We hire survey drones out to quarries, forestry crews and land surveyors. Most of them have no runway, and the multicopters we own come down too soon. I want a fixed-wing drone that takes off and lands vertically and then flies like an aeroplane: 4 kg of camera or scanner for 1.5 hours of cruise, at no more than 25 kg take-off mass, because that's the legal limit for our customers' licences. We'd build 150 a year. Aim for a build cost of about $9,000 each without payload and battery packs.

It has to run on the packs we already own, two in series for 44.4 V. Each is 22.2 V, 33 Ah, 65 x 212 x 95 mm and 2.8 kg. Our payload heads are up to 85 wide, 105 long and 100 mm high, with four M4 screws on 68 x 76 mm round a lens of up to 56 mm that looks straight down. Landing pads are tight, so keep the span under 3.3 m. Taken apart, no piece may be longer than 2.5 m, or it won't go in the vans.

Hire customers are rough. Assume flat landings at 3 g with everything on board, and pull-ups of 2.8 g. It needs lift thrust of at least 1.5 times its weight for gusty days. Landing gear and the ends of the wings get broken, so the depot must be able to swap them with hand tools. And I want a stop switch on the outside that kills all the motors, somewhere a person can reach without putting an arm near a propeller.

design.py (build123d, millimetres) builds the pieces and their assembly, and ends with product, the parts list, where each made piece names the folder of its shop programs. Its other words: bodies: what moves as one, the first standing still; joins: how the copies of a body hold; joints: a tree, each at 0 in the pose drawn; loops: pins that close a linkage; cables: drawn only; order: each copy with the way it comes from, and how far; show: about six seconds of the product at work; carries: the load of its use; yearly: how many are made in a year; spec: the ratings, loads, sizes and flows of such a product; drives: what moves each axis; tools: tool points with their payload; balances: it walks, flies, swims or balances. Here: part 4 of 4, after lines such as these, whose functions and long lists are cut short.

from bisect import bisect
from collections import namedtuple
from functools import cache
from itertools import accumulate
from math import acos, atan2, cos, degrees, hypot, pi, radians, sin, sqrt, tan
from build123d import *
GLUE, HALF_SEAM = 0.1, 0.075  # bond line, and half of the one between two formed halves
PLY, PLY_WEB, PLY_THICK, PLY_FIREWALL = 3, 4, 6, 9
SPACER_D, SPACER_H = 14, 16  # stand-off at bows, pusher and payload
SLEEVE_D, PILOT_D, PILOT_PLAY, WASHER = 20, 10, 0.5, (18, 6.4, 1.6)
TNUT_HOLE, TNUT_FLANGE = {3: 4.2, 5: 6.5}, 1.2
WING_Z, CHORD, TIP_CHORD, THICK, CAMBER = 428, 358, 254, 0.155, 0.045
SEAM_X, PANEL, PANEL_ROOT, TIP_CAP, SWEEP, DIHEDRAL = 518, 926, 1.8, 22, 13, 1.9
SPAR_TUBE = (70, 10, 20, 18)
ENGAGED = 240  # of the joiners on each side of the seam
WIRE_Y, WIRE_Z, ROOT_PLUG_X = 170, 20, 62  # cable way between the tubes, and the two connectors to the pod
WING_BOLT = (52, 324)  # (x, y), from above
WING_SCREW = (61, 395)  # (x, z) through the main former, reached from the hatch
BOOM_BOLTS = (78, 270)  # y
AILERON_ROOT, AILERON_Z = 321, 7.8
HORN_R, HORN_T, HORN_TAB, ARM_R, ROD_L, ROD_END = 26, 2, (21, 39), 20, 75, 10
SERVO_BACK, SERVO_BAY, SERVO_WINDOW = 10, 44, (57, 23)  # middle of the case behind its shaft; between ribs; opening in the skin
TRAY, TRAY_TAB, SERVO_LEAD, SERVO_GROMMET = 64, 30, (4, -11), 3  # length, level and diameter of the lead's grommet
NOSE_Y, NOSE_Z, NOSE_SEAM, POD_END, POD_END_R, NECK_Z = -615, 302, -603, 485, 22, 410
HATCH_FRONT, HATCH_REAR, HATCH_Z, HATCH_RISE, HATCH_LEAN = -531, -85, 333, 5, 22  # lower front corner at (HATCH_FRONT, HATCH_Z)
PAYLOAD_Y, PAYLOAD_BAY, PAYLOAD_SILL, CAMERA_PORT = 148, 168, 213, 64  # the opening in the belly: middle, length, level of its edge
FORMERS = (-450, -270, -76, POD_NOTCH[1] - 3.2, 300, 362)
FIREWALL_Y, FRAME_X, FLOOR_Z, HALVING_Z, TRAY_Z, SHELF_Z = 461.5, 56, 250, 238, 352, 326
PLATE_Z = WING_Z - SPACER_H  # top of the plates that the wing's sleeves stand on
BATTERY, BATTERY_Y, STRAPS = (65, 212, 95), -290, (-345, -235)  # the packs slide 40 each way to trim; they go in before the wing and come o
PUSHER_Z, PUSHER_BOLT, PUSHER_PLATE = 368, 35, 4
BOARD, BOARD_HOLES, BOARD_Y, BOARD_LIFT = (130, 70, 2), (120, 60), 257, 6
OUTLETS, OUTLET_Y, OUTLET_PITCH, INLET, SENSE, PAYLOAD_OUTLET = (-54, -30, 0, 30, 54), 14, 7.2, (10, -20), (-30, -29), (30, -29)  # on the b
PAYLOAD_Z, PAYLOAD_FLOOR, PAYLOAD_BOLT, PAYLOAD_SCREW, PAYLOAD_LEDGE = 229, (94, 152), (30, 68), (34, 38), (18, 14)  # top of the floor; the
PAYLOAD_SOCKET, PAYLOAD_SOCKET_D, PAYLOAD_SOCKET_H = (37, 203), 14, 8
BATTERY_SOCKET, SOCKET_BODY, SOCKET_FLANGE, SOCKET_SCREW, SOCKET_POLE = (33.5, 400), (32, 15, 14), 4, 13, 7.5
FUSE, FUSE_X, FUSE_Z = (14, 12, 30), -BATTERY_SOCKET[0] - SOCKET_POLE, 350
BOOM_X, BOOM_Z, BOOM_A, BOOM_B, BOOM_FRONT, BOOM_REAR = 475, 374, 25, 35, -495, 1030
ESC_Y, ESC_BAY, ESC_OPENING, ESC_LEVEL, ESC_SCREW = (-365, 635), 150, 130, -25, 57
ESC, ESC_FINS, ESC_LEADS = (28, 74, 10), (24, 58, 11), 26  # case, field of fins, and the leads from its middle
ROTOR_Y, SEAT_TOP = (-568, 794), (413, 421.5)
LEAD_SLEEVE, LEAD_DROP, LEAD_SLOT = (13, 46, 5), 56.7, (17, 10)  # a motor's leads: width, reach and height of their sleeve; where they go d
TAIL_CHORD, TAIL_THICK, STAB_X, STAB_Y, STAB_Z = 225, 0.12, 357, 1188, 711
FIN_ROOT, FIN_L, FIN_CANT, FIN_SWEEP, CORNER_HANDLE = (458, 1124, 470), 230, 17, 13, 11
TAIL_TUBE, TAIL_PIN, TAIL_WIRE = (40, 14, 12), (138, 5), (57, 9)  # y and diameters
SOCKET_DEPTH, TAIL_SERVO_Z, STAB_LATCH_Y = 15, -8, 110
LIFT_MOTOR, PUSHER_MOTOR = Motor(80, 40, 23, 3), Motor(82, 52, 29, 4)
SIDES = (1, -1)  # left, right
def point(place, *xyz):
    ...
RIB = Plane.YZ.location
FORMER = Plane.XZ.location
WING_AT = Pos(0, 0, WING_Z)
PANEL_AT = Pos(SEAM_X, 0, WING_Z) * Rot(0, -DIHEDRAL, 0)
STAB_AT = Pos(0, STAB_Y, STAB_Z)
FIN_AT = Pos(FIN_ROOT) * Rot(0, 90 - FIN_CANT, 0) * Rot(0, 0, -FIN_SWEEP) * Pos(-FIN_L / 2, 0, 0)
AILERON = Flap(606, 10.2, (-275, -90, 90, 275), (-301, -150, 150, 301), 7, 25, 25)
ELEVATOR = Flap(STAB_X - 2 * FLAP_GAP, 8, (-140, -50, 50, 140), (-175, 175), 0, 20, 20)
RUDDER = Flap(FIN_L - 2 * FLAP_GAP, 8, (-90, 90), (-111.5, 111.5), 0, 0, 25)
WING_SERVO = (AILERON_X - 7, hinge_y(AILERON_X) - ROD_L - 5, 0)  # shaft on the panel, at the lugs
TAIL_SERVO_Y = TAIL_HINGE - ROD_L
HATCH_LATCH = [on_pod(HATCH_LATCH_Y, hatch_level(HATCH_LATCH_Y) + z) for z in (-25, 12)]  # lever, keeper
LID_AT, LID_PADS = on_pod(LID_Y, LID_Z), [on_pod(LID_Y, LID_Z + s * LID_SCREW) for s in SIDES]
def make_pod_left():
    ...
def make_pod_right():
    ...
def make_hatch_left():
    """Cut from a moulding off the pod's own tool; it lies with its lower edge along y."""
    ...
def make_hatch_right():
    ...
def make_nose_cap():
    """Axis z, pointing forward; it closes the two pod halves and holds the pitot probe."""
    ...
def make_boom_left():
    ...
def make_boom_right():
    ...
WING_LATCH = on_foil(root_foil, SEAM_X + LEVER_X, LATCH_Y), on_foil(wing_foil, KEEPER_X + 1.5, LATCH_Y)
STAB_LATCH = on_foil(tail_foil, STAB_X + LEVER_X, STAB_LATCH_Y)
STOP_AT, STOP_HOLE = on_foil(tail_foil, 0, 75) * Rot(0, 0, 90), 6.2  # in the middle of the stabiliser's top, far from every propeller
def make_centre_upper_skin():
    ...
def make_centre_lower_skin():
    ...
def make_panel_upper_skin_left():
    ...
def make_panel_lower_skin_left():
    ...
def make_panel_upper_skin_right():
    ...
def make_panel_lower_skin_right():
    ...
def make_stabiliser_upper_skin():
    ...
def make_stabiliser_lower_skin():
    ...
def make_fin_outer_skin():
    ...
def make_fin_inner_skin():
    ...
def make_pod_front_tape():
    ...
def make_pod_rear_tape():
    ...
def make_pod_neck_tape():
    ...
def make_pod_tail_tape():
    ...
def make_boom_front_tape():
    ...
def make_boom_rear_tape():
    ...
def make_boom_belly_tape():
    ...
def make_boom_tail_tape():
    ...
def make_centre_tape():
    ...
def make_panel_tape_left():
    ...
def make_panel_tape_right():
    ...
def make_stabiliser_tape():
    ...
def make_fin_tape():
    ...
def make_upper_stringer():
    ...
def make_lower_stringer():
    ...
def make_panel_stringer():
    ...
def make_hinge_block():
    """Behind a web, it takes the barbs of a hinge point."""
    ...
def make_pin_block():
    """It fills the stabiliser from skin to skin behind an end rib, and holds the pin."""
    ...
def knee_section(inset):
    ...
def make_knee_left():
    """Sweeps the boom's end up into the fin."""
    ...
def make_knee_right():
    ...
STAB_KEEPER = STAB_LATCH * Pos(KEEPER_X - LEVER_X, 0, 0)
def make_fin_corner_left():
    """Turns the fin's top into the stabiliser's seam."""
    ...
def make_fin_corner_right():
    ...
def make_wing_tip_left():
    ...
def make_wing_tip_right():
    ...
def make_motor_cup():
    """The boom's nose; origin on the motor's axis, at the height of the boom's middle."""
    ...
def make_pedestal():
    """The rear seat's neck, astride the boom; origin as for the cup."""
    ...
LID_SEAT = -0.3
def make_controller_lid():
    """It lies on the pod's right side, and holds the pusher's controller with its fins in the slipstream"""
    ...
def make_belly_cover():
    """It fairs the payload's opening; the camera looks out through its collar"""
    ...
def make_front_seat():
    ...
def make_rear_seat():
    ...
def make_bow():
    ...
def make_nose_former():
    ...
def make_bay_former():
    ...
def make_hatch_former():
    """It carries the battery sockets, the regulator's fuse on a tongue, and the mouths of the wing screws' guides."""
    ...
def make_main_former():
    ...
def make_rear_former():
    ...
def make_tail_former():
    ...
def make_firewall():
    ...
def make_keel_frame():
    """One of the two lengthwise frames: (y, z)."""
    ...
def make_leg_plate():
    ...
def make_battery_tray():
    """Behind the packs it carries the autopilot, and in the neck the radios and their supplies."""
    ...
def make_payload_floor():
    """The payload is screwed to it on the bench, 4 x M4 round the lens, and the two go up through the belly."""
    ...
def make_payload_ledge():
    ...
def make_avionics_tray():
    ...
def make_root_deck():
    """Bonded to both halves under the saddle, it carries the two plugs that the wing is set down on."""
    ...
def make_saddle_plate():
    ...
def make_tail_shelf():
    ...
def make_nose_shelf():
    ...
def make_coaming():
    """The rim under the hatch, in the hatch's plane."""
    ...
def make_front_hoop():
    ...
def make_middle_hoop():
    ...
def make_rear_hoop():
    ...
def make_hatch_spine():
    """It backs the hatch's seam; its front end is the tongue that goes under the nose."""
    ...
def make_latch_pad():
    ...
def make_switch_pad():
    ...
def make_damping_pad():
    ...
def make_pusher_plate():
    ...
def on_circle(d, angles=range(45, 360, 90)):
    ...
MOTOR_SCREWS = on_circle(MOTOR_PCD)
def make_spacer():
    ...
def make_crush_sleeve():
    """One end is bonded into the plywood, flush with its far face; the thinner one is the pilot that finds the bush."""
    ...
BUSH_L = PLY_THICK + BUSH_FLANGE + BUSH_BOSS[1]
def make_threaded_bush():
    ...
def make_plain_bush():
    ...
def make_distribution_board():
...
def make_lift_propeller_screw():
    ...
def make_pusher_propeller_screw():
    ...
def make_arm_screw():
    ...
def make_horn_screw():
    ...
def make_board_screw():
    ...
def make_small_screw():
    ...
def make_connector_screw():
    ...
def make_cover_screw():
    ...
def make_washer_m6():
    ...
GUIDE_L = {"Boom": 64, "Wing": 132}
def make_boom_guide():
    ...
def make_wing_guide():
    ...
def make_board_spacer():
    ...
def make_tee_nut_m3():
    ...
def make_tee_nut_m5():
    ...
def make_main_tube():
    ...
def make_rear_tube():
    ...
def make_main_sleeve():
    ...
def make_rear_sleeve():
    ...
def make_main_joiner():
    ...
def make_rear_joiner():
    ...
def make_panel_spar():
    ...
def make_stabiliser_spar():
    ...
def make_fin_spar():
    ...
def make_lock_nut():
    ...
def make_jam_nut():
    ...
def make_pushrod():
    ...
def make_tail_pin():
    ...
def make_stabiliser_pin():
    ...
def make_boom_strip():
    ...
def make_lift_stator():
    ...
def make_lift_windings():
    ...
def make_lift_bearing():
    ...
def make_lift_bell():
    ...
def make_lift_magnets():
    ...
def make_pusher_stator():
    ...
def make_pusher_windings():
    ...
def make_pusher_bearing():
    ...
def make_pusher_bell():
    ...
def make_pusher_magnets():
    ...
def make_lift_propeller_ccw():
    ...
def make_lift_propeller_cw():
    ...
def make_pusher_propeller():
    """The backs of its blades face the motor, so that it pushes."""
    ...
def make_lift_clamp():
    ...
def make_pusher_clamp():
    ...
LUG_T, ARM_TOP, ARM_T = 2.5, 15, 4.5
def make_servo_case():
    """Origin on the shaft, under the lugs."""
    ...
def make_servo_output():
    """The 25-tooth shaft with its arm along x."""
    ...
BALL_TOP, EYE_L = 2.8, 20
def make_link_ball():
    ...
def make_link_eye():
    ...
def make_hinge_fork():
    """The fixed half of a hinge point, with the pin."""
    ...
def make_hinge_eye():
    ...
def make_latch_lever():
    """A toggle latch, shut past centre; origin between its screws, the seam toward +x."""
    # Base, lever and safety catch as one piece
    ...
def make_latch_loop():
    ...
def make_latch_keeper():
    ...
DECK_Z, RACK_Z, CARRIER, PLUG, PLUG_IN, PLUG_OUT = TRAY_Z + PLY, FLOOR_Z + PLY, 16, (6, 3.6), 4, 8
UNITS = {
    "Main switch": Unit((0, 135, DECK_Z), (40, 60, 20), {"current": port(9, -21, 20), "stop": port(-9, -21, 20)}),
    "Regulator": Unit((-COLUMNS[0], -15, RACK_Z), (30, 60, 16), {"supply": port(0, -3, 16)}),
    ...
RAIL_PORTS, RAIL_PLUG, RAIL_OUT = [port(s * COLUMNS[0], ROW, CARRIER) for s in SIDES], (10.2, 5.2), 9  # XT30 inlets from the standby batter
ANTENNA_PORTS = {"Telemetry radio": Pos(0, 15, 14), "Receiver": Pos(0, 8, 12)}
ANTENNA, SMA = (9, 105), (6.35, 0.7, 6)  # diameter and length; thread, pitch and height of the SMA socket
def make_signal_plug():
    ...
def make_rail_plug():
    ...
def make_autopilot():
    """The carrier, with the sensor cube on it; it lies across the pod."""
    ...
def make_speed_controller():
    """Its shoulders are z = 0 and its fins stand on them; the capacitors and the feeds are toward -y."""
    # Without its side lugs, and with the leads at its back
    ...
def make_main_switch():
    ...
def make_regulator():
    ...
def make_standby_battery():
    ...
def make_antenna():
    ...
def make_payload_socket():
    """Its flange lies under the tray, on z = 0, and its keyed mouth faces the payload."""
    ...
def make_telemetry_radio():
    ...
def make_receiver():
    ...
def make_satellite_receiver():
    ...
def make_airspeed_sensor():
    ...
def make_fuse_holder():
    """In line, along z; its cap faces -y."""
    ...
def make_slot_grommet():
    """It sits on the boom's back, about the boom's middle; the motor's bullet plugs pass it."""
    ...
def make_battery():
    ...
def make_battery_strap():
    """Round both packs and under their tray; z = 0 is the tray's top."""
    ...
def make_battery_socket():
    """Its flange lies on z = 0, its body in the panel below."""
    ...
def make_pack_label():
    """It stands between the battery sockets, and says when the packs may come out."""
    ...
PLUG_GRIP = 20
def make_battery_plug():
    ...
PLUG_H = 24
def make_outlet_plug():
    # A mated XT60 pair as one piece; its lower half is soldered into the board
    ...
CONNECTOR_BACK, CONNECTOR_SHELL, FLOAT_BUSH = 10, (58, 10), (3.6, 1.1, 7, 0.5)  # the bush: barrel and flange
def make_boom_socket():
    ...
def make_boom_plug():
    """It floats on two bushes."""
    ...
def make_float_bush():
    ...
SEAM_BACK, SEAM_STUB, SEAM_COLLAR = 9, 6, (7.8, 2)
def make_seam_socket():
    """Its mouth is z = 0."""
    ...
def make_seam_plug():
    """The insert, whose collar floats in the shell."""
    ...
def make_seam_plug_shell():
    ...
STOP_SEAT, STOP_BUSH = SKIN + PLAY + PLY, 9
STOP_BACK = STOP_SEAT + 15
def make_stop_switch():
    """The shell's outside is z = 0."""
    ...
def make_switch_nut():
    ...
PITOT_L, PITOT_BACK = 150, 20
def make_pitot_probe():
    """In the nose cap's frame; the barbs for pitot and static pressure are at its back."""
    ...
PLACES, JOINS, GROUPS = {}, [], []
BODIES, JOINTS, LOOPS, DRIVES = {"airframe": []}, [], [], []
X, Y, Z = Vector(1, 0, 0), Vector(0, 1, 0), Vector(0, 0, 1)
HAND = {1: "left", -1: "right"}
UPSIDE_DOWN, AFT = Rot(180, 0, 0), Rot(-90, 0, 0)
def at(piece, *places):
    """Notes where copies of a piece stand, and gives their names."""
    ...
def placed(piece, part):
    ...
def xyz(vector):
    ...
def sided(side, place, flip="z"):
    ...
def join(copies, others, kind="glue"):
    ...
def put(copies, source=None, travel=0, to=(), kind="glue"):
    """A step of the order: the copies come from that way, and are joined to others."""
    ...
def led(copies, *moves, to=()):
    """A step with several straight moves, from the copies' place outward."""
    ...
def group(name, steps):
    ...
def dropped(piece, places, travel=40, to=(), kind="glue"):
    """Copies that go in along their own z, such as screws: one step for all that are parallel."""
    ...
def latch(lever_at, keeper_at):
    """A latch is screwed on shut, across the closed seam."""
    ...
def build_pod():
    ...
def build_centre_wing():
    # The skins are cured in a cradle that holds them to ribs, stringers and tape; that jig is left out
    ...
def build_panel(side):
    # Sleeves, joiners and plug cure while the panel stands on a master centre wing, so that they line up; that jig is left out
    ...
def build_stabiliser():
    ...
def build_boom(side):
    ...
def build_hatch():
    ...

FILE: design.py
def build_aircraft():
    (pod, pusher), wing, stabiliser = build_pod(), build_centre_wing(), build_stabiliser()
    (left, left_propellers), (right, right_propellers) = (build_boom(s) for s in SIDES)
    frame = group("booms and tail", [put(left), put(stabiliser, -X, 60), put(right, -X, 60),
                                     *(step for s in SIDES for step in latch(*(STAB_AT * sided(s, place, "y") for place in (STAB_LATCH, STAB_KEEPER))))])
    packs, straps = at("Battery", *(Pos(s * (BATTERY[0] + GLUE) / 2, BATTERY_Y, RACK_Z) for s in SIDES)), at("Battery strap", *(Pos(0, y, RACK_Z) for y in STRAPS))
    join(straps, packs, "tie")
    steps = [put(pod), *(put([pack], Z, 250) for pack in packs), {"put": straps, "in_place": "threaded"},
             put(wing, Z, 150), *dropped("Main bolt", [place * Pos(0, 0, WASHER[2]) for place in WING_BOLTS_AT], 60),
             led(at("Wing screw", *(place * Pos(0, 0, BUSH_L) for place in WING_SCREWS_AT)), -Y * 200, Z * 150), put(frame, -Z, 150),
             *dropped("Main bolt", [Pos(s * BOOM_X, y, PLATE_Z - PLY_THICK - WASHER[2]) * UPSIDE_DOWN for s in SIDES for y in BOOM_BOLTS], 120)]
    for s in SIDES:
        steps += [put(build_panel(s), X * s, ENGAGED + 40), *latch(sided(s, WING_AT * WING_LATCH[0], "y"), sided(s, PANEL_AT * WING_LATCH[1], "y"))]
    # The propellers go on while the packs are unplugged
    steps += [*left_propellers, *right_propellers, *pusher, led(at("Battery plug", *SOCKETS_AT), -Y * 30, Z * 100),
              {**led(build_hatch(), Y * 30 + Z * 8, Z * 150), "turn": {"at": [0, HATCH_FRONT - 19, 378], "axis": [1, 0, 0], "angle": 12}},
              *(step for s in SIDES for step in latch(*(sided(s, place, "y") for place in HATCH_LATCH)))]
    return GROUPS + steps


NOSE_AT = Pos(0, NOSE_SEAM, NOSE_Z) * FORMER
BOARD_AT = Pos(0, BOARD_Y, DECK_Z + BOARD_LIFT)
PUSHER_AT = Pos(0, FIREWALL_Y + PLY_FIREWALL / 2 + SPACER_H + PUSHER_PLATE, PUSHER_Z) * AFT
PUSHER_ESC_AT = sided(-1, LID_AT, "y") * Pos(0, 0, LID_SEAT) * Rot(0, 0, 180)
FUSE_AT = Pos(FUSE_X, FORMERS[2] + PLY / 2 + FUSE[0] / 2, FUSE_Z) * Rot(0, 0, 90)
WING_BOLTS_AT = [Pos(s * WING_BOLT[0], WING_BOLT[1], WING_Z + PLY_THICK) for s in SIDES]
WING_SCREWS_AT = [Pos(s * WING_SCREW[0], FORMERS[3] + PLY_THICK / 2, WING_SCREW[1]) * FORMER for s in SIDES]
SOCKETS_AT = [Pos(s * BATTERY_SOCKET[0], FORMERS[2] - PLY / 2, BATTERY_SOCKET[1]) * FORMER for s in SIDES]
WING_SEAM_AT = WING_AT * Pos(SEAM_X, WIRE_Y, WIRE_Z) * RIB
STAB_SEAM_AT = STAB_AT * Pos(STAB_X, TAIL_WIRE[0], 0) * RIB
ORDER = build_aircraft()


# ---------------------------------------------------------------- cables and hoses

CABLES = []
BATTERY_LEAD, FEED, PHASE, BUNDLE, LEAD, HOSE = 8.5, 4.3, 3.5, 5, 2.5, 4  # diameters
RED, BLACK = "red rubber", "black rubber"
LANES, LANE_Z = (-21, -13, 13, 21), WING_Z + CONNECTOR_BACK + 3.05 * FEED  # the four feeds of a boom, about the cable way
POLES, WAY_Z = (RED, BLACK) * 2, TRAY_Z + 14  # their colours, the same in every connector; the level of the way through the main former


def cable(d, finish, *corners, side=1):
    """Straight runs between the corners, joined by bends of three diameters."""
    corners = [Vector(side * x, y, z) for x, y, z in corners]
    ways = [(b - a).normalized() for a, b in zip(corners, corners[1:])]
    points = [(corners[0], ways[0])]
    for corner, before, after in zip(corners[1:], ways, ways[1:]):
        reach = 3.02 * d * tan(radians(before.get_angle(after)) / 2)
        points += [(corner - before * reach, before), (corner + after * reach, after)]
    points.append((corners[-1], ways[-1]))
    points = [p for p, last in zip(points, [None] + points) if not last or (p[0] - last[0]).length > 0.5]
    CABLES.append({"d": d, "finish": finish, "through": [["airframe", xyz(p), xyz(w)] for p, w in points]})


def plug(unit, name, beyond=0):
    """The back of a signal plug, or a point so far behind it."""
    return point(Pos(UNITS[unit].at) * UNITS[unit].ports[name], 0, 0, PLUG_OUT + beyond)


def arch(d, finish, start, level, *on):
    """From an upright plug to a level, on through the corners, and down or up to the last."""
    *run, end = (Vector(p) for p in on)
    cable(d, finish, start, (start.X, start.Y, level), *run, (end.X, end.Y, run[-1].Z if run else level), end)


def wire_supply():
    """From the packs, in series at their sockets, through the main switch to the board; through the fuse to the regulator; and on to the autopilot."""
    (x, z), face = BATTERY_SOCKET, FORMERS[2] - PLY / 2
    back, grip, outer, inner = face + SOCKET_BODY[2], face - SOCKET_FLANGE - PLUG_GRIP, x + SOCKET_POLE, x - SOCKET_POLE
    pack, pad, bend = BATTERY_Y + BATTERY[1] / 2 - 14, point(BOARD_AT, *INLET, BOARD[2]), 3.05 * BATTERY_LEAD
    for side, colours in ((1, (BLACK, RED)), (-1, (RED, BLACK))):
        for pin, colour in zip((outer, inner), colours):
            cable(BATTERY_LEAD, colour, (pin, pack, RACK_Z + BATTERY[2]), (pin, pack, z), (pin, grip, z), side=side)
    cable(BATTERY_LEAD, RED, (inner, back, z), (inner, back + bend, z), (-inner, back + bend, z), (-inner, back, z))
    (_, sy, _), (_, long, _), _ = UNITS["Main switch"]
    cable(BATTERY_LEAD, RED, (-outer, back, z), (-outer, -30, z), (-pad.X, 35, WAY_Z), (-pad.X, sy - long / 2, WAY_Z))
    cable(BATTERY_LEAD, RED, *((-pad.X, *p) for p in ((sy + long / 2, WAY_Z), (177, WAY_Z), (198, pad.Z + bend), (pad.Y, pad.Z + bend), (pad.Y, pad.Z))))
    cable(BATTERY_LEAD, BLACK, (outer, back, z), (outer, -30, z), (26, 35, WAY_Z), (26, 165, WAY_Z), (pad.X, 198, pad.Z + bend), (pad.X, pad.Y, pad.Z + bend), pad)

    (rx, ry, _), (_, _, tall), _ = UNITS["Regulator"]
    fuse, under, inlet = FUSE_AT.position, z - SOCKET_BODY[1] / 2, (ry + 2, RACK_Z + tall)
    cable(PHASE, RED, (fuse.X, fuse.Y, under), fuse + Z * FUSE[2])
    arch(PHASE, RED, fuse, fuse.Z - 11, (rx - 8, *inlet))
    arch(PHASE, BLACK, Vector(outer, fuse.Y, under), fuse.Z - 3, (rx + 8, *inlet))
    for mouth, source in zip(RAIL_PORTS, ("Standby battery", "Regulator")):
        (sx, sy, _), (_, long, tall), _ = UNITS[source]
        for k, colour in enumerate((RED, BLACK)):
            pin = point(Pos(UNITS["Autopilot"].at) * mouth, 2.5 - 5 * k, 0, RAIL_OUT)
            arch(PHASE, colour, pin, pin.Z + 12 + 5 * k, (sx, sy - long / 2 + 8 + 5 * k, RACK_Z + tall))
    arch(PHASE, BLACK, plug("Autopilot", "supply"), 304, plug("Regulator", "supply"))


def wire_pod():
    """The autopilot's leads rise from their plugs in loose arches, which leave room for fingers and let it ride on its pad."""
    pilot = lambda name: plug("Autopilot", name)
    aft = lambda name, level, x, z: ((pilot(name).X, -70, level), (x, 40, z))
    arch(LEAD, BLACK, pilot("radio"), 292, plug("Telemetry radio", "radio"))
    arch(LEAD, BLACK, pilot("receiver"), 290, plug("Receiver", "receiver"))
    arch(LEAD, BLACK, pilot("current"), 312, *aft("current", 312, 9, WAY_Z), (9, 76, WAY_Z), (9, 96, 393), plug("Main switch", "current"))
    arch(LEAD, BLACK, pilot("volts"), 312, *aft("volts", 312, -26, DECK_Z + 4), (-26, 190, DECK_Z + 4), (-28, 210, 378), point(BOARD_AT, *SENSE, BOARD[2] + 6))
    socket = Vector(*PAYLOAD_SOCKET, TRAY_Z + PAYLOAD_SOCKET_H)
    arch(LEAD, BLACK, pilot("payload"), 305, *aft("payload", 305, 35, DECK_Z + 4), (35, 160, DECK_Z + 4), (35, 182, 369), socket - Y * 3)
    arch(LEAD, RED, point(BOARD_AT, *PAYLOAD_OUTLET, BOARD[2] + 7), 378, socket + Y * 3)
    # The stop switch's poles leave by the root plugs: the main switch's on the left, the safety input's on the right
    x, y, z = ROOT_PLUG_X, WIRE_Y - 26.5, PLATE_Z - CONNECTOR_BACK
    arch(LEAD, BLACK, plug("Main switch", "stop"), z - 9, (x, y, z))
    cable(LEAD, BLACK, pilot("safety"), (pilot("safety").X, pilot("safety").Y, 297), (-50, -30, 297), (-70, 40, WAY_Z + 4), (-70, 80, WAY_Z + 4), (-x, y, z - 12), (-x, y, z))
    for side, unit, name in ((1, "Satellite receiver", "satellite"), (-1, "Airspeed sensor", "airspeed")):
        run = [(side * x, y, 312) for x, y in ((58, FORMERS[0] - 10), (64, FORMERS[0] + 8), (86, FORMERS[0] + 40), (86, -145))]
        cable(LEAD, BLACK, plug(unit, name), plug(unit, name, 16), *run, plug("Autopilot", name, 32), pilot(name))
        cable(HOSE, "clear", (2.2, NOSE_SEAM + PITOT_BACK + 6, NOSE_Z), (4, UNITS["Airspeed sensor"].at[1] - UNITS["Airspeed sensor"].size[1] / 2, NOSE_Z), side=side)

        # The leads of each root plug hang slack between it and the board
        back, start = PLATE_Z - CONNECTOR_BACK, pilot(f"{HAND[side]} wing")
        arch(BUNDLE, BLACK, start, 298, (start.X, -70, 298), (side * 48, 35, WAY_Z), (side * 46, 80, WAY_Z), (side * 36, 120, back - 15.5), (side * ROOT_PLUG_X, WIRE_Y, back))
        top, pins = point(BOARD_AT, 0, OUTLET_Y, BOARD[2] + PLUG_H), [x + s * OUTLET_PITCH / 2 for x in OUTLETS[:-3:-1] for s in SIDES]
        for k, (x, lane, colour) in enumerate(zip(pins, LANES[::-1], POLES[::-1])):
            y, z = WIRE_Y + lane, back - 13.1 - 6 * k
            cable(FEED, colour, (ROOT_PLUG_X, y, back), (ROOT_PLUG_X, y, z), (ROOT_PLUG_X, 211, z), (x, 238 + 4 * k, top.Z + 14), (x, top.Y, top.Z + 14), (x, top.Y, top.Z), side=side)

    # The pusher's leads are looped, so that its lid comes out with the controller; the phases end in bullet plugs behind the firewall
    esc = lambda x, y, deep=0: point(PUSHER_ESC_AT, x, y, -ESC[2] - deep)
    for s, colour in zip(SIDES, (BLACK, RED)):
        x, z = s * OUTLET_PITCH / 2, top.Z + 13.5
        cable(FEED, colour, (x, top.Y, top.Z), (x, top.Y, z), (x, top.Y + 19, z), (x, 350, 348 - 2.5 * s), (x, 410, 348 - 2.5 * s), esc(8 + 2.5 * s, -ESC_LEADS, 50), esc(8 + 2.5 * s, -ESC_LEADS))
    cable(LEAD, BLACK, pilot("pusher"), plug("Autopilot", "pusher", 29), *aft("pusher", 309, -60, DECK_Z + 5), (-62, 90, DECK_Z + 5), (-73, 130, 368), (-73, 275, 374), (-45, 300, 374), (-22, 360, 352), (-22, 405, 352),
          esc(8, 6 - ESC_LEADS, 36), esc(8, 6 - ESC_LEADS))
    for v in (-3.8, 0, 3.8):
        z, base = PUSHER_Z - v, PUSHER_AT.position.Y + LEAD_SLEEVE[2] / 2
        cable(PHASE, BLACK, esc(v - 6, ESC_LEADS), esc(v - 6, ESC_LEADS, 40), (-LEAD_DROP, 448, z), (-LEAD_DROP, base, z), (-LEAD_SLEEVE[1], base, z))


def wire_wing(side):
    """From the pod's socket to the boom's, and on to the aileron. Nothing hangs out of the wing: it plugs in as it is set down."""
    back, seam = WING_Z - PLY + CONNECTOR_BACK, WING_SEAM_AT.position
    for lane, d, colour in (*zip(LANES, [FEED] * 4, POLES), (2, BUNDLE, BLACK)):
        y, z = WIRE_Y + lane, LANE_Z + 2.2 * (d == BUNDLE)
        cable(d, colour, (ROOT_PLUG_X, y, back), (ROOT_PLUG_X, y, z), (BOOM_X, y, z), (BOOM_X, y, back), side=side)
    y = WIRE_Y - 5
    cable(LEAD, BLACK, (ROOT_PLUG_X, y, back), (ROOT_PLUG_X, y, seam.Z), (BOOM_X + 8, y, seam.Z), (seam.X - 15, WIRE_Y, seam.Z), seam - X * SEAM_BACK, side=side)
    x, y, _ = WING_SERVO
    z = -SERVO_LEAD[1]
    run = [(120, WIRE_Y, 15), (244, WIRE_Y - 10, 14), (AILERON_ROOT - 5, 140, 13), (460, 122, z + 1), (x, 122, z), (x, y + SERVO_BACK - 20 - SERVO_LEAD[0], z)]
    cable(LEAD, BLACK, seam + X * SEAM_BACK, seam + X * 30, *(point(PANEL_AT, *p) for p in run), side=side)


def wire_boom(side):
    # Leads are tied at each former, and have plugs and 60 of slack at each motor, controller and servo; here they run straight
    back, aside, case_z = PLATE_Z - CONNECTOR_BACK, 9.5, BOOM_Z + ESC_Z + ESC[2]
    for k, ahead in enumerate((-1, 1)):
        near, far = (ESC_Y[k] + s * ahead * ESC_LEADS for s in (-1, 1))
        for lane, s, z, colour in zip(LANES[::-ahead], (1, -1), (BOOM_Z + 3, BOOM_Z - 2), POLES[::-ahead]):
            y = WIRE_Y + lane
            cable(FEED, colour, (BOOM_X, y, back), (BOOM_X, y, z), (BOOM_X + aside * s, y + ahead * 40, z), (BOOM_X + aside * s, near - ahead * 150, z),
                  *((BOOM_X + 5 * s, *p) for p in ((near - ahead * 80, z), (near, z), (near, case_z))), side=side)
        y, z = WIRE_Y + ahead * 4.5, BOOM_Z - 7.5
        cable(LEAD, BLACK, (BOOM_X, y, back), (BOOM_X, y, z), (BOOM_X + 9, y + ahead * 40, z), (BOOM_X + 9, near - ahead * 150, z), *((BOOM_X, *p) for p in ((near - ahead * 80, z), (near, z), (near, case_z))), side=side)
        drop, sleeve, z = ROTOR_Y[k] - ahead * LEAD_DROP, ROTOR_Y[k] - ahead * LEAD_SLEEVE[1], SEAT_TOP[k] + LEAD_SLEEVE[2] / 2
        for x in (-3.8, 0, 3.8):
            cable(PHASE, BLACK, *((BOOM_X + x, *p) for p in ((far, case_z), (far, BOOM_Z), (drop, BOOM_Z), (drop, z), (sleeve, z))), side=side)

    knee = [sum((knee_section(0)(f, s)[6] for s in SIDES), Vector()) / 2 for f in (0.15, 0.4, 0.62)]
    y, grommet, level = TAIL_WIRE[0], TAIL_SERVO_Y + SERVO_BACK - 20 - SERVO_LEAD[0], TAIL_SERVO_Z - SERVO_LEAD[1]
    for s in SIDES:
        shift, z = X * 1.6 * s, BOOM_Z + 11
        run = [(BOOM_X + 2.5 * s, WIRE_Y, back), (BOOM_X + 2.5 * s, WIRE_Y, z), (BOOM_X + 9 * s, WIRE_Y + 30, z), (BOOM_X + 9 * s, BOOM_REAR - 100, z), *(p + shift for p in knee), point(FIN_AT, FIN_L / 2 + 18, y, 1.6 * s)]
        if s > 0:
            cable(LEAD, BLACK, *run, point(FIN_AT, 0, y, level), point(FIN_AT, 0, grommet, level), side=side)
        else:
            cable(LEAD, BLACK, *run, point(FIN_AT, -FIN_L / 2 - 8, y, -1.6), point(STAB_AT, STAB_X + 20, y, 0), point(STAB_AT, STAB_X + SEAM_BACK, y, 0), side=side)
    cable(LEAD, BLACK, *(point(STAB_AT, *p) for p in ((STAB_X - SEAM_BACK, y, 0), (STAB_X / 2, y, level), (STAB_X / 2, grommet, level))), side=side)
    # Up to the stabiliser's socket, the elevator's cable also holds one pole of the stop switch
    pole = point(STAB_AT * STOP_AT, 3 * side, -0.4, 2.5 - STOP_BACK)
    cable(LEAD, BLACK, point(STAB_AT, STAB_X - SEAM_BACK, y, -2.8), point(STAB_AT, 140, y, -2.8), pole + X * 40, pole, side=side)


wire_supply()
wire_pod()
for hand in SIDES:
    wire_wing(hand)
    wire_boom(hand)

# ---------------------------------------------------------------- the list of pieces

GREY = "#b9c0cf paint"


def made(material, finish, *names):
    return {name: {"folder": name.lower().replace(" ", "_"), "material": material, "finish": finish} for name in names}


def handed(*names):
    return [f"{name} {hand}" for name in names for hand in HAND.values()]


def bought(name, material, finish, grams, **words):
    return {"bought": name, "material": material, "finish": finish, "grams": grams, **words}


def tapped(d, pitch, places, z0, z1):
    return [{"male": False, "d": d, "pitch": pitch, "from": [x, y, z0], "to": [x, y, z1]} for x, y in places]


def carbon(outside, bore, length):
    return bought(f"carbon fibre tube {outside:g} x {bore:g}, {length:g} long", "carbon fibre", "black plastic", round(1.55e-3 * pi / 4 * (outside ** 2 - bore ** 2) * length))


def outrunner(kind, name, size, grams):
    pitch = {3: 0.5, 4: 0.7}[size.screw]
    return {f"{kind} stator": bought(name, "aluminium", "black paint", grams[0], threads=tapped(4, 0.7, MOTOR_SCREWS, 0, 7)),
            f"{kind} windings": bought(name, "copper", "copper", grams[1]),
            f"{kind} bearing": bought(name, "steel", "steel", 9),
            f"{kind} bell": bought(name, "aluminium", "black paint", grams[2], threads=tapped(size.screw, pitch, on_circle(size.pcd), size.height, size.height - 8.5)),
            f"{kind} magnets": bought(name, "steel", "nickel", grams[3])}


def tee_nut(d, pitch, barrel, grams):
    return bought(f"T-nut for wood M{d} x {barrel}", "steel", "zinc steel", grams, threads=tapped(d, pitch, [(0, 0)], TNUT_FLANGE, -barrel))


def radio(name, words, material, finish, grams):
    x, y, z = ANTENNA_PORTS[name].position
    return bought(words, material, finish, grams, threads=[{"male": True, "d": SMA[0], "pitch": SMA[1], "from": [x, y, z], "to": [x, y, z + SMA[2]]}])


SERVO, LINK, HINGE, LATCH = "low-profile digital servo 7.4 V 1.5 N m 3 A", "ball link M3", "barbed hinge point 4.8", "toggle latch 40 mm with safety catch and keeper"
SEAM_PLUG = "floating keyed round plug, 5 poles, 5 A"
PIECES = {
    **made("ABS", GREY, *handed("Pod", "Hatch", "Boom", "Panel upper skin", "Panel lower skin"), "Centre upper skin", "Centre lower skin", "Stabiliser upper skin", "Stabiliser lower skin",
           "Fin outer skin", "Fin inner skin", *(f"{flap} {skin} skin" for flap in ("Aileron", "Elevator", "Rudder") for skin in ("plain", "slotted"))),
    **made("PA12", GREY, "Nose cap", "Motor cup", "Pedestal", "Controller cover", "Controller lid", "Belly cover", *handed("Knee", "Fin corner", "Wing tip")),
    **made("cedar", GREY, "Aileron nose", "Elevator nose", "Rudder nose"),
    **made("cedar", "cedar", "Hinge block", "Pin block"),
    **made("spruce", "spruce", "Upper stringer", "Lower stringer", "Panel stringer"),
    **made("plywood", GREY, "Aileron rib", "Tail flap rib", "Aileron web", "Stabiliser web", "Fin web", "Panel rib C", "Panel rib H", "Firewall",
           "Coaming", "Pod rib", "Boom rib", "End rib", "Root rib", "Pod web", "Boom web", "Bolt plate"),
    **made("plywood", "plywood", "Keel frame", "Leg plate", *(f"{name} former" for name in ("Nose", "Bay", "Hatch", "Main", "Rear", "Tail", "Boom", "Front pylon", "Rear pylon")),
           "Avionics tray", "Saddle plate", "Tail shelf", "Payload floor", "Battery tray", "Nose shelf", "Front hoop", "Middle hoop", "Rear hoop", "Hatch spine", "Latch pad", "Switch pad",
           "Centre rib", *(f"Panel rib {letter}" for letter in "ABDEFG"), "Front hard point", "Rear hard point",
           "Tail bay rib", "Tail end rib", "Servo tray", "Pylon plate", "Cover ledge", "Strip former", "Root deck", "Payload ledge"),
    **made("aluminium 6061-T6", "aluminium", "Front seat", "Rear seat", "Spacer", "Crush sleeve", "Threaded bush", "Plain bush", "Pusher plate", "Aileron horn", "Tail horn"),
    **made("aluminium 7075-T6", "black paint", "Bow"),
    **made("foam", "black plastic", "Damping pad"),
    **made("FR4", "green plastic", "Distribution board"),
    **made("plywood", "plywood", "Socket pad"),
    # Every screw that shakes and has no lock nut is bought with a locking patch
    **{name: {"bought": f"{standard} with locking patch"} for name, standard in (
        ("Main bolt", "ISO7380 M6x40"), ("Wing screw", "ISO7380 M6x30"), ("Bow bolt", "ISO7380 M5x30"), ("Motor screw", "ISO7380 M4x10"), ("Button screw", "ISO7380 M3x8"),
        ("Lift propeller screw", "ISO4762 M3x16"), ("Pusher propeller screw", "ISO4762 M4x30"), ("Arm screw", "ISO4762 M3x12"), ("Board screw", "ISO7045 M3x12"))},

    **{name: {"bought": standard} for name, standard in (
        ("Horn screw", "ISO4762 M3x14"), ("Small screw", "TAPPING 2.2x9.5"), ("Connector screw", "TAPPING 2.2x6.5"), ("Cover screw", "TAPPING 2.9x13"),
        ("Lock nut", "ISO10511 M3"), ("Jam nut", "ISO4032 M3"), ("Pushrod", "ROD M3x55"), ("Tail pin", "ISO2338 5x20"), ("Stabiliser pin", "ISO2338 5x40"), ("Switch nut", "ISO4035 M6x0.75"))},
    "Stop switch": bought("locking toggle switch, two poles, 60 V 3 A", "plastic", "black plastic", 5, threads=[{"male": True, "d": 6, "pitch": 0.75, "from": [0, 0, -STOP_SEAT], "to": [0, 0, STOP_BUSH - STOP_SEAT]}]),
    "Tee nut M3": tee_nut(3, 0.5, 3, 1), "Tee nut M5": tee_nut(5, 0.8, 6, 2),
    "Washer M6": bought("wide washer 18 x 6.4 x 1.6, ISO 7093", "steel", "zinc steel", 2.8),
    **{f"{name} guide": bought(f"ABS tube 14 x 12, {length} long", "ABS", "white plastic", round(0.043 * length, 1)) for name, length in GUIDE_L.items()},
    **{name: bought(f"glass tape 25 wide, {length} long, laid in adhesive", "glass fibre", "white plastic", round(0.012 * length, 1)) for name, length in (
        ("Pod front tape", 585), ("Pod rear tape", 240), ("Pod neck tape", 135), ("Pod tail tape", 90), ("Boom front tape", 525), ("Boom rear tape", 645), ("Boom belly tape", 870), ("Boom tail tape", 305),
        ("Centre tape", 355), ("Panel tape left", 915), ("Panel tape right", 915), ("Stabiliser tape", 705), ("Fin tape", 220))},
    "Board spacer": bought("nylon spacer 7 x 3.2 x 6", "PA6", "white plastic", 0.2),
    **{name: carbon(*size) for name, size in TUBES.items()},
    "Boom strip": bought("carbon fibre strip 10 x 1.5", "carbon fibre", "black plastic", 35),
    **outrunner("Lift", "brushless outrunner motor 170 rpm/V 44.4 V 60 A", LIFT_MOTOR, (170, 90, 97, 65)),
    **outrunner("Pusher", "brushless outrunner motor 190 rpm/V 44.4 V 60 A", PUSHER_MOTOR, (215, 120, 112, 85)),
    "Lift propeller CW": bought("carbon propeller 22 x 7.4 CW", "carbon fibre", "black plastic", 60),
    "Lift propeller CCW": bought("carbon propeller 22 x 7.4 CCW", "carbon fibre", "black plastic", 60),
    "Pusher propeller": bought("beech pusher propeller 19 x 10", "beech", "beech", 110),
    "Lift clamp": bought("propeller clamp plate 4 x M3 on 23", "aluminium", "black paint", 6),
    "Pusher clamp": bought("propeller clamp plate 4 x M4 on 29", "aluminium", "black paint", 9),
    "Speed controller": bought("brushless speed controller 12S 80 A", "aluminium", "black paint", 85),
    "Servo case": bought(SERVO, "aluminium", "black paint", 44),
    "Servo output": bought(SERVO, "aluminium", "black paint", 4, threads=tapped(3, 0.5, [(ARM_R, 0)], ARM_TOP, ARM_TOP - ARM_T)),
    "Link ball": bought(LINK, "brass", "brass", 1),
    "Link eye": bought(LINK, "PA6", "black plastic", 1, threads=[{"male": False, "d": 3, "pitch": 0.5, "from": [EYE_L, 0, 0], "to": [EYE_L - 11.5, 0, 0]}]),
    "Hinge fork": bought(HINGE, "PA6", "white plastic", 0.5), "Hinge eye": bought(HINGE, "PA6", "white plastic", 0.4),
    "Latch lever": bought(LATCH, "stainless steel", "dark grey paint", 7), "Latch loop": bought(LATCH, "stainless steel", "stainless steel", 1), "Latch keeper": bought(LATCH, "stainless steel", "stainless steel", 1),
    "Battery": bought("semi-solid lithium battery 6S 22.2 V 33 Ah, 330 A peak, with protection board and thermistor", "plastic", "dark grey plastic", 2800),
    "Battery strap": bought("rubber-faced hook-and-loop strap 20 x 600", "fabric", "black fabric", 12),
    "Battery socket": bought("anti-spark panel socket, 2 poles of 8 mm, 300 A peak", "PA6", "black plastic", 28),
    "Battery plug": bought("anti-spark plug, 2 poles of 8 mm, 300 A peak", "PA6", "black plastic", 25),
    "Pack label": bought("printed label 30 x 36: packs in before wing and tail, out after them or one at a time", "plastic", "yellow plastic", 0.4),
    "Main switch": bought("solid-state main switch 60 V 300 A with current sensor and 200 A fuse", "aluminium", "black paint", 85),
    "Fuse holder": bought("in-line holder with blade fuse 58 V 7.5 A", "PA6", "black plastic", 8),
    "Regulator": bought("regulator 60 V to 7.4 V 20 A and 5.3 V 5 A", "aluminium", "black paint", 55),
    "Standby battery": bought("lithium battery 2S 7.4 V 1.3 Ah 30 A, with protection board", "plastic", "dark grey plastic", 75),
    "Autopilot": bought("autopilot 5 V 3 W with inertial sensors and barometer, on a carrier with supply change-over and a resettable fuse at each output", "plastic", "orange plastic", 85),
    "Telemetry radio": radio("Telemetry radio", "telemetry radio 900 MHz 5 V 1 W", "aluminium", "aluminium", 20),
    "Receiver": radio("Receiver", "control receiver 2.4 GHz 5 V 0.5 W", "plastic", "black plastic", 8),
    "Antenna": bought("dipole whip for 900 MHz and 2.4 GHz, SMA", "plastic", "black plastic", 8, threads=tapped(*SMA[:2], [(0, 0)], 0, SMA[2] + 1)),
    "Payload socket": bought("keyed panel socket, 2 poles of 5 A and 6 signals", "PA6", "black plastic", 4),
    "Satellite receiver": bought("satellite receiver with compass 5 V 0.5 W", "plastic", "black plastic", 35),
    "Airspeed sensor": bought("differential pressure sensor 5 V", "plastic", "black plastic", 5),
    "Pitot probe": bought("pitot-static probe 8 x 170", "aluminium", "aluminium", 15),
    "Signal plug": bought("keyed signal plug, 3 A a pole", "PA6", "white plastic", 0.3),
    "Rail plug": bought("XT30 plug 30 A", "PA6", "yellow plastic", 1.5),
    "Slot grommet": bought("oval rubber grommet for a slot of 17 x 10", "rubber", "black rubber", 0.6),
    "Outlet plug": bought("XT60 plug and socket 60 A", "PA6", "yellow plastic", 7),
    "Boom socket": bought("wing-root socket, 4 poles of 60 A and 16 signals of 3 A", "PA6", "black plastic", 22),
    "Boom plug": bought("wing-root plug, 4 poles of 60 A and 16 signals of 3 A", "PA6", "black plastic", 22),
    "Float bush": bought("float bushing for connector flanges, 3.6 x 2.5", "brass", "nickel", 0.2),
    "Seam socket": bought("keyed round socket, 5 poles, 5 A", "PA6", "black plastic", 1),
    "Seam plug": bought(SEAM_PLUG, "PA6", "black plastic", 1), "Seam plug shell": bought(SEAM_PLUG, "PA6", "black plastic", 0.5),
}

if __name__ == "__main__":
    assembly = Compound(children=[
        *placed("Keel frame", make_keel_frame()),  # Keel frame
        *placed("Leg plate", make_leg_plate()),  # Leg plate
        *placed("Nose former", make_nose_former()),  # Nose former
        *placed("Bay former", make_bay_former()),  # Bay former
        *placed("Hatch former", make_hatch_former()),  # Hatch former
        *placed("Main former", make_main_former()),  # Main former
        *placed("Rear former", make_rear_former()),  # Rear former
        *placed("Tail former", make_tail_former()),  # Tail former
        *placed("Firewall", make_firewall()),  # Firewall
        *placed("Avionics tray", make_avionics_tray()),  # Avionics tray
        *placed("Saddle plate", make_saddle_plate()),  # Saddle plate
        *placed("Tail shelf", make_tail_shelf()),  # Tail shelf
        *placed("Payload floor", make_payload_floor()),  # Payload floor
        *placed("Battery tray", make_battery_tray()),  # Battery tray
        *placed("Nose shelf", make_nose_shelf()),  # Nose shelf
        *placed("Coaming", make_coaming()),  # Coaming
        *placed("Tee nut M3", make_tee_nut_m3()),  # Tee nut M3
        *placed("Tee nut M5", make_tee_nut_m5()),  # Tee nut M5
        *placed("Speed controller", make_speed_controller()),  # Speed controller
        *placed("Fuse holder", make_fuse_holder()),  # Fuse holder
        *placed("Pod left", make_pod_left()),  # Pod left
        *placed("Pod right", make_pod_right()),  # Pod right
        *placed("Switch pad", make_switch_pad()),  # Switch pad
        *placed("Stop switch", make_stop_switch()),  # Stop switch
        *placed("Switch nut", make_switch_nut()),  # Switch nut
        *placed("Latch pad", make_latch_pad()),  # Latch pad
        *placed("Nose cap", make_nose_cap()),  # Nose cap
        *placed("Pitot probe", make_pitot_probe()),  # Pitot probe
        *placed("Spacer", make_spacer()),  # Spacer
        *placed("Bow", make_bow()),  # Bow
        *placed("Bow bolt", make_bow_bolt()),  # Bow bolt
        *placed("Pusher stator", make_pusher_stator()),  # Pusher stator
        *placed("Pusher windings", make_pusher_windings()),  # Pusher windings
        *placed("Pusher bearing", make_pusher_bearing()),  # Pusher bearing
        *placed("Pusher bell", make_pusher_bell()),  # Pusher bell
        *placed("Pusher magnets", make_pusher_magnets()),  # Pusher magnets
        *placed("Pusher propeller", make_pusher_propeller()),  # Pusher propeller
        *placed("Pusher clamp", make_pusher_clamp()),  # Pusher clamp
        *placed("Pusher propeller screw", make_pusher_propeller_screw()),  # Pusher propeller screw
        *placed("Pusher plate", make_pusher_plate()),  # Pusher plate
        *placed("Motor screw", make_motor_screw()),  # Motor screw
        *placed("Damping pad", make_damping_pad()),  # Damping pad
        *placed("Distribution board", make_distribution_board()),  # Distribution board
        *placed("Autopilot", make_autopilot()),  # Autopilot
        *placed("Rail plug", make_rail_plug()),  # Rail plug
        *placed("Signal plug", make_signal_plug()),  # Signal plug
        *placed("Main switch", make_main_switch()),  # Main switch
        *placed("Regulator", make_regulator()),  # Regulator
        *placed("Telemetry radio", make_telemetry_radio()),  # Telemetry radio
        *placed("Receiver", make_receiver()),  # Receiver
        *placed("Airspeed sensor", make_airspeed_sensor()),  # Airspeed sensor
        *placed("Satellite receiver", make_satellite_receiver()),  # Satellite receiver
        *placed("Board spacer", make_board_spacer()),  # Board spacer
        *placed("Outlet plug", make_outlet_plug()),  # Outlet plug
        *placed("Board screw", make_board_screw()),  # Board screw
        *placed("Battery socket", make_battery_socket()),  # Battery socket
        *placed("Button screw", make_button_screw()),  # Button screw
        *placed("Main tube", make_main_tube()),  # Main tube
        *placed("Rear tube", make_rear_tube()),  # Rear tube
        *placed("Pod rib", make_pod_rib()),  # Pod rib
        *placed("Pod web", make_pod_web()),  # Pod web
        *placed("Bolt plate", make_bolt_plate()),  # Bolt plate
        *placed("Centre rib", make_centre_rib()),  # Centre rib
        *placed("Boom rib", make_boom_rib()),  # Boom rib
        *placed("End rib", make_end_rib()),  # End rib
        *placed("Boom web", make_boom_web()),  # Boom web
        *placed("Front hard point", make_front_hard_point()),  # Front hard point
        *placed("Rear hard point", make_rear_hard_point()),  # Rear hard point
        *placed("Socket pad", make_socket_pad()),  # Socket pad
        *placed("Boom socket", make_boom_socket()),  # Boom socket
        *placed("Connector screw", make_connector_screw()),  # Connector screw
        *placed("Seam socket", make_seam_socket()),  # Seam socket
        *placed("Centre upper skin", make_centre_upper_skin()),  # Centre upper skin
        *placed("Centre lower skin", make_centre_lower_skin()),  # Centre lower skin
        *placed("Stabiliser spar", make_stabiliser_spar()),  # Stabiliser spar
        *placed("Tail bay rib", make_tail_bay_rib()),  # Tail bay rib
        *placed("Servo tray", make_servo_tray()),  # Servo tray
        *placed("Tail end rib", make_tail_end_rib()),  # Tail end rib
        *placed("Tail pin", make_tail_pin()),  # Tail pin
        *placed("Stabiliser web", make_stabiliser_web()),  # Stabiliser web
        *placed("Stabiliser upper skin", make_stabiliser_upper_skin()),  # Stabiliser upper skin
        *placed("Stabiliser lower skin", make_stabiliser_lower_skin()),  # Stabiliser lower skin
        *placed("Elevator nose", make_elevator_nose()),  # Elevator nose
        *placed("Tail flap rib", make_tail_flap_rib()),  # Tail flap rib
        *placed("Elevator plain skin", make_elevator_plain_skin()),  # Elevator plain skin
        *placed("Elevator slotted skin", make_elevator_slotted_skin()),  # Elevator slotted skin
        *placed("Tail horn", make_tail_horn()),  # Tail horn
        *placed("Hinge fork", make_hinge_fork()),  # Hinge fork
        *placed("Hinge eye", make_hinge_eye()),  # Hinge eye
        *placed("Servo case", make_servo_case()),  # Servo case
        *placed("Servo output", make_servo_output()),  # Servo output
        *placed("Link ball", make_link_ball()),  # Link ball
        *placed("Link eye", make_link_eye()),  # Link eye
        *placed("Pushrod", make_pushrod()),  # Pushrod
        *placed("Jam nut", make_jam_nut()),  # Jam nut
        *placed("Arm screw", make_arm_screw()),  # Arm screw
        *placed("Horn screw", make_horn_screw()),  # Horn screw
        *placed("Lock nut", make_lock_nut()),  # Lock nut
        *placed("Small screw", make_small_screw()),  # Small screw
        *placed("Front pylon former", make_front_pylon_former()),  # Front pylon former
        *placed("Rear pylon former", make_rear_pylon_former()),  # Rear pylon former
        *placed("Boom strip", make_boom_strip()),  # Boom strip
        *placed("Pylon plate", make_pylon_plate()),  # Pylon plate
        *placed("Boom former", make_boom_former()),  # Boom former
        *placed("Cover ledge", make_cover_ledge()),  # Cover ledge
        *placed("Boom plug", make_boom_plug()),  # Boom plug
        *placed("Boom left", make_boom_left()),  # Boom left
        *placed("Boom right", make_boom_right()),  # Boom right
        *placed("Motor cup", make_motor_cup()),  # Motor cup
        *placed("Pedestal", make_pedestal()),  # Pedestal
        *placed("Knee left", make_knee_left()),  # Knee left
        *placed("Lift stator", make_lift_stator()),  # Lift stator
        *placed("Lift windings", make_lift_windings()),  # Lift windings
        *placed("Lift bearing", make_lift_bearing()),  # Lift bearing
        *placed("Lift bell", make_lift_bell()),  # Lift bell
        *placed("Lift magnets", make_lift_magnets()),  # Lift magnets
        *placed("Lift propeller CW", make_lift_propeller_cw()),  # Lift propeller CW
        *placed("Lift clamp", make_lift_clamp()),  # Lift clamp
        *placed("Lift propeller screw", make_lift_propeller_screw()),  # Lift propeller screw
        *placed("Front seat", make_front_seat()),  # Front seat
        *placed("Slot grommet", make_slot_grommet()),  # Slot grommet
        *placed("Controller cover", make_controller_cover()),  # Controller cover
        *placed("Cover screw", make_cover_screw()),  # Cover screw
        *placed("Lift propeller CCW", make_lift_propeller_ccw()),  # Lift propeller CCW
        *placed("Rear seat", make_rear_seat()),  # Rear seat
        *placed("Fin spar", make_fin_spar()),  # Fin spar
        *placed("Fin web", make_fin_web()),  # Fin web
        *placed("Fin inner skin", make_fin_inner_skin()),  # Fin inner skin
        *placed("Fin outer skin", make_fin_outer_skin()),  # Fin outer skin
        *placed("Rudder nose", make_rudder_nose()),  # Rudder nose
        *placed("Rudder plain skin", make_rudder_plain_skin()),  # Rudder plain skin
        *placed("Rudder slotted skin", make_rudder_slotted_skin()),  # Rudder slotted skin
        *placed("Fin corner left", make_fin_corner_left()),  # Fin corner left
        *placed("Seam plug", make_seam_plug()),  # Seam plug
        *placed("Knee right", make_knee_right()),  # Knee right
        *placed("Fin corner right", make_fin_corner_right()),  # Fin corner right
        *placed("Latch lever", make_latch_lever()),  # Latch lever
        *placed("Latch loop", make_latch_loop()),  # Latch loop
        *placed("Latch keeper", make_latch_keeper()),  # Latch keeper
        *placed("Washer M6", make_washer_m6()),  # Washer M6
        *placed("Main bolt", make_main_bolt()),  # Main bolt
        *placed("Wing screw", make_wing_screw()),  # Wing screw
        *placed("Panel spar", make_panel_spar()),  # Panel spar
        *placed("Root rib", make_root_rib()),  # Root rib
        *placed("Panel rib A", make_panel_rib_a()),  # Panel rib A
        *placed("Panel rib B", make_panel_rib_b()),  # Panel rib B
        *placed("Panel rib C", make_panel_rib_c()),  # Panel rib C
        *placed("Panel rib D", make_panel_rib_d()),  # Panel rib D
        *placed("Panel rib E", make_panel_rib_e()),  # Panel rib E
        *placed("Panel rib F", make_panel_rib_f()),  # Panel rib F
        *placed("Panel rib G", make_panel_rib_g()),  # Panel rib G
        *placed("Panel rib H", make_panel_rib_h()),  # Panel rib H
        *placed("Aileron web", make_aileron_web()),  # Aileron web
        *placed("Main sleeve", make_main_sleeve()),  # Main sleeve
        *placed("Main joiner", make_main_joiner()),  # Main joiner
        *placed("Rear sleeve", make_rear_sleeve()),  # Rear sleeve
        *placed("Rear joiner", make_rear_joiner()),  # Rear joiner
        *placed("Panel upper skin left", make_panel_upper_skin_left()),  # Panel upper skin left
        *placed("Panel lower skin left", make_panel_lower_skin_left()),  # Panel lower skin left
        *placed("Wing tip left", make_wing_tip_left()),  # Wing tip left
        *placed("Aileron nose", make_aileron_nose()),  # Aileron nose
        *placed("Aileron rib", make_aileron_rib()),  # Aileron rib
        *placed("Aileron plain skin", make_aileron_plain_skin()),  # Aileron plain skin
        *placed("Aileron slotted skin", make_aileron_slotted_skin()),  # Aileron slotted skin
        *placed("Aileron horn", make_aileron_horn()),  # Aileron horn
        *placed("Panel upper skin right", make_panel_upper_skin_right()),  # Panel upper skin right
        *placed("Panel lower skin right", make_panel_lower_skin_right()),  # Panel lower skin right
        *placed("Wing tip right", make_wing_tip_right()),  # Wing tip right
        *placed("Battery", make_battery()),  # Battery
        *placed("Battery strap", make_battery_strap()),  # Battery strap
        *placed("Battery plug", make_battery_plug()),  # Battery plug
        *placed("Pack label", make_pack_label()),  # Pack label
        *placed("Front hoop", make_front_hoop()),  # Front hoop
        *placed("Middle hoop", make_middle_hoop()),  # Middle hoop
        *placed("Rear hoop", make_rear_hoop()),  # Rear hoop
        *placed("Hatch spine", make_hatch_spine()),  # Hatch spine
        *placed("Hatch left", make_hatch_left()),  # Hatch left
        *placed("Hatch right", make_hatch_right()),  # Hatch right
        *placed("Root deck", make_root_deck()),  # Root deck
        *placed("Payload ledge", make_payload_ledge()),  # Payload ledge
        *placed("Payload socket", make_payload_socket()),  # Payload socket
        *placed("Belly cover", make_belly_cover()),  # Belly cover
        *placed("Controller lid", make_controller_lid()),  # Controller lid
        *placed("Standby battery", make_standby_battery()),  # Standby battery
        *placed("Antenna", make_antenna()),  # Antenna
        *placed("Threaded bush", make_threaded_bush()),  # Threaded bush
        *placed("Plain bush", make_plain_bush()),  # Plain bush
        *placed("Crush sleeve", make_crush_sleeve()),  # Crush sleeve
        *placed("Wing guide", make_wing_guide()),  # Wing guide
        *placed("Boom guide", make_boom_guide()),  # Boom guide
        *placed("Float bush", make_float_bush()),  # Float bush
        *placed("Seam plug shell", make_seam_plug_shell()),  # Seam plug shell
        *placed("Upper stringer", make_upper_stringer()),  # Upper stringer
        *placed("Lower stringer", make_lower_stringer()),  # Lower stringer
        *placed("Panel stringer", make_panel_stringer()),  # Panel stringer
        *placed("Hinge block", make_hinge_block()),  # Hinge block
        *placed("Pin block", make_pin_block()),  # Pin block
        *placed("Stabiliser pin", make_stabiliser_pin()),  # Stabiliser pin
        *placed("Strip former", make_strip_former()),  # Strip former
        *placed("Pod front tape", make_pod_front_tape()),  # Pod front tape
        *placed("Pod rear tape", make_pod_rear_tape()),  # Pod rear tape
        *placed("Pod neck tape", make_pod_neck_tape()),  # Pod neck tape
        *placed("Pod tail tape", make_pod_tail_tape()),  # Pod tail tape
        *placed("Boom front tape", make_boom_front_tape()),  # Boom front tape
        *placed("Boom rear tape", make_boom_rear_tape()),  # Boom rear tape
        *placed("Boom belly tape", make_boom_belly_tape()),  # Boom belly tape
        *placed("Boom tail tape", make_boom_tail_tape()),  # Boom tail tape
        *placed("Centre tape", make_centre_tape()),  # Centre tape
        *placed("Panel tape left", make_panel_tape_left()),  # Panel tape left
        *placed("Panel tape right", make_panel_tape_right()),  # Panel tape right
        *placed("Stabiliser tape", make_stabiliser_tape()),  # Stabiliser tape
        *placed("Fin tape", make_fin_tape()),  # Fin tape
    ])

ROTORS = [f"{hand} {end} rotor" for hand in HAND.values() for end in ("front", "rear")]


def rotors(turns):
    """Diagonal rotors turn the same way."""
    return {name: 360 * turns * way for name, way in zip(ROTORS, (-1, 1, 1, -1))}


def stick(roll, pitch, yaw):
    """The six surfaces for these parts of full travel."""
    return {f"{HAND[s]} {name}": flap.droop + flap.throw * part for s in SIDES for name, flap, part in (("aileron", AILERON, s * roll), ("elevator", ELEVATOR, pitch), ("rudder", RUDDER, s * yaw))}


product = {
    "name": "Twin-boom VTOL survey aircraft, 2930 span",
    "yearly": 150,
    "pieces": PIECES,
    # Hatch and outer panels come off at their latches, and the payload at four bolts. Booms and tail come off as one frame at their four bolts, and part at the stabiliser's latches.
    "bodies": BODIES,
    "joins": JOINS,
    "joints": JOINTS,
    "loops": LOOPS,
    # A surface's ratings are those at neutral, where its linkage gears the servo by horn over arm
    "drives": DRIVES,
    "tools": [{"on": "Payload floor-1", "at": [0, PAYLOAD_Y, PAYLOAD_Z], "payload_kg": 4}],
    "carries": [{"on": ["Payload floor-1"], "newtons": 110}],  # the payload in a pull-up of 2.8 g
    "balances": True,
    # Rails
    #   44.4 V: two 6S packs in series, 33 Ah; 18 A in cruise, 95 A in hover, 300 A for seconds; 6 AWG leads, sockets, main switch with a fuse of 200 A, distribution board
    #   44.4 V, 2 A: payload socket, from the board through a fuse of 3 A
    #   7.4 V, 20 A: regulator, fed ahead of the main switch through a fuse of 7.5 A at the battery socket; two 14 AWG leads to the autopilot's servo rail; six servos
    #   5.3 V, 5 A: regulator; autopilot, and through it radios and sensors
    #   7.4 V standby: a 2S pack at the autopilot's second inlet carries servos, autopilot and radios for 20 minutes if the regulator or the main packs drop out
    # Drivers and inputs
    #   four lift motors and the pusher, 60 A peak: each an 80 A controller, fed through a fuse of 60 A and two 10 AWG leads from its outlet, with three phase leads and a signal lead
    #   six servos, 3 A stalled: autopilot outputs, each behind a resettable fuse of 3 A, by three-core leads through the root, boom and seam connectors
    #   satellite receiver, airspeed sensor, telemetry radio, control receiver, the payload's trigger and data: autopilot ports, a lead each
    #   stop switch, closed to stop: one pole opens the main switch, which cuts all five motors; the other is the autopilot's safety input, which cuts the servo rail; each has two cores in an elevator's cable, which so has five
    # A signal lead or bundle, and the 5.3 V lead, is one cable with its return inside
    "cables": CABLES,
    "order": ORDER,
    "show": [
        {"move": stick(0, 0, 0), "seconds": 0.5},
        {"move": {**rotors(4), **stick(0, 0, 0)}, "seconds": 1.5, "steady": True},
        {"move": {**rotors(7), "pusher": 1080, **stick(0, 0.8, 0)}, "seconds": 1.2, "steady": True},
        {"move": {"pusher": 2160, **stick(1, -0.6, 1)}, "seconds": 1, "steady": True},
        {"move": {"pusher": 3240, **stick(-1, 0.6, -1)}, "seconds": 1, "steady": True},
        {"move": {**rotors(10), **stick(0, 0, 0)}, "seconds": 1.2, "steady": True},
    ],
    # The power is that of cruise.
    "spec": {"size": [2930, None, None], "grams": 21000, "volts": 44.4, "watts": 800, "run_hours": 1.5,
             # Full thrust of the rotors, and the air's load on an outer panel at 2.8 g; the right side is the same
             "loads": [*({"on": f"{end} seat-1", "newtons": 110, "way": [0, 0, 1], "at": [BOOM_X, y, z]} for end, y, z in zip(("Front", "Rear"), ROTOR_Y, SEAT_TOP)),
                       {"on": "Pusher plate-1", "newtons": 85, "way": [0, -1, 0], "at": xyz(PUSHER_AT.position)},
                       {"on": "Panel spar-1", "newtons": 195, "way": [0, 0, 1], "at": xyz(point(PANEL_AT, 410, *SPAR_TUBE[:2]))}]},
}
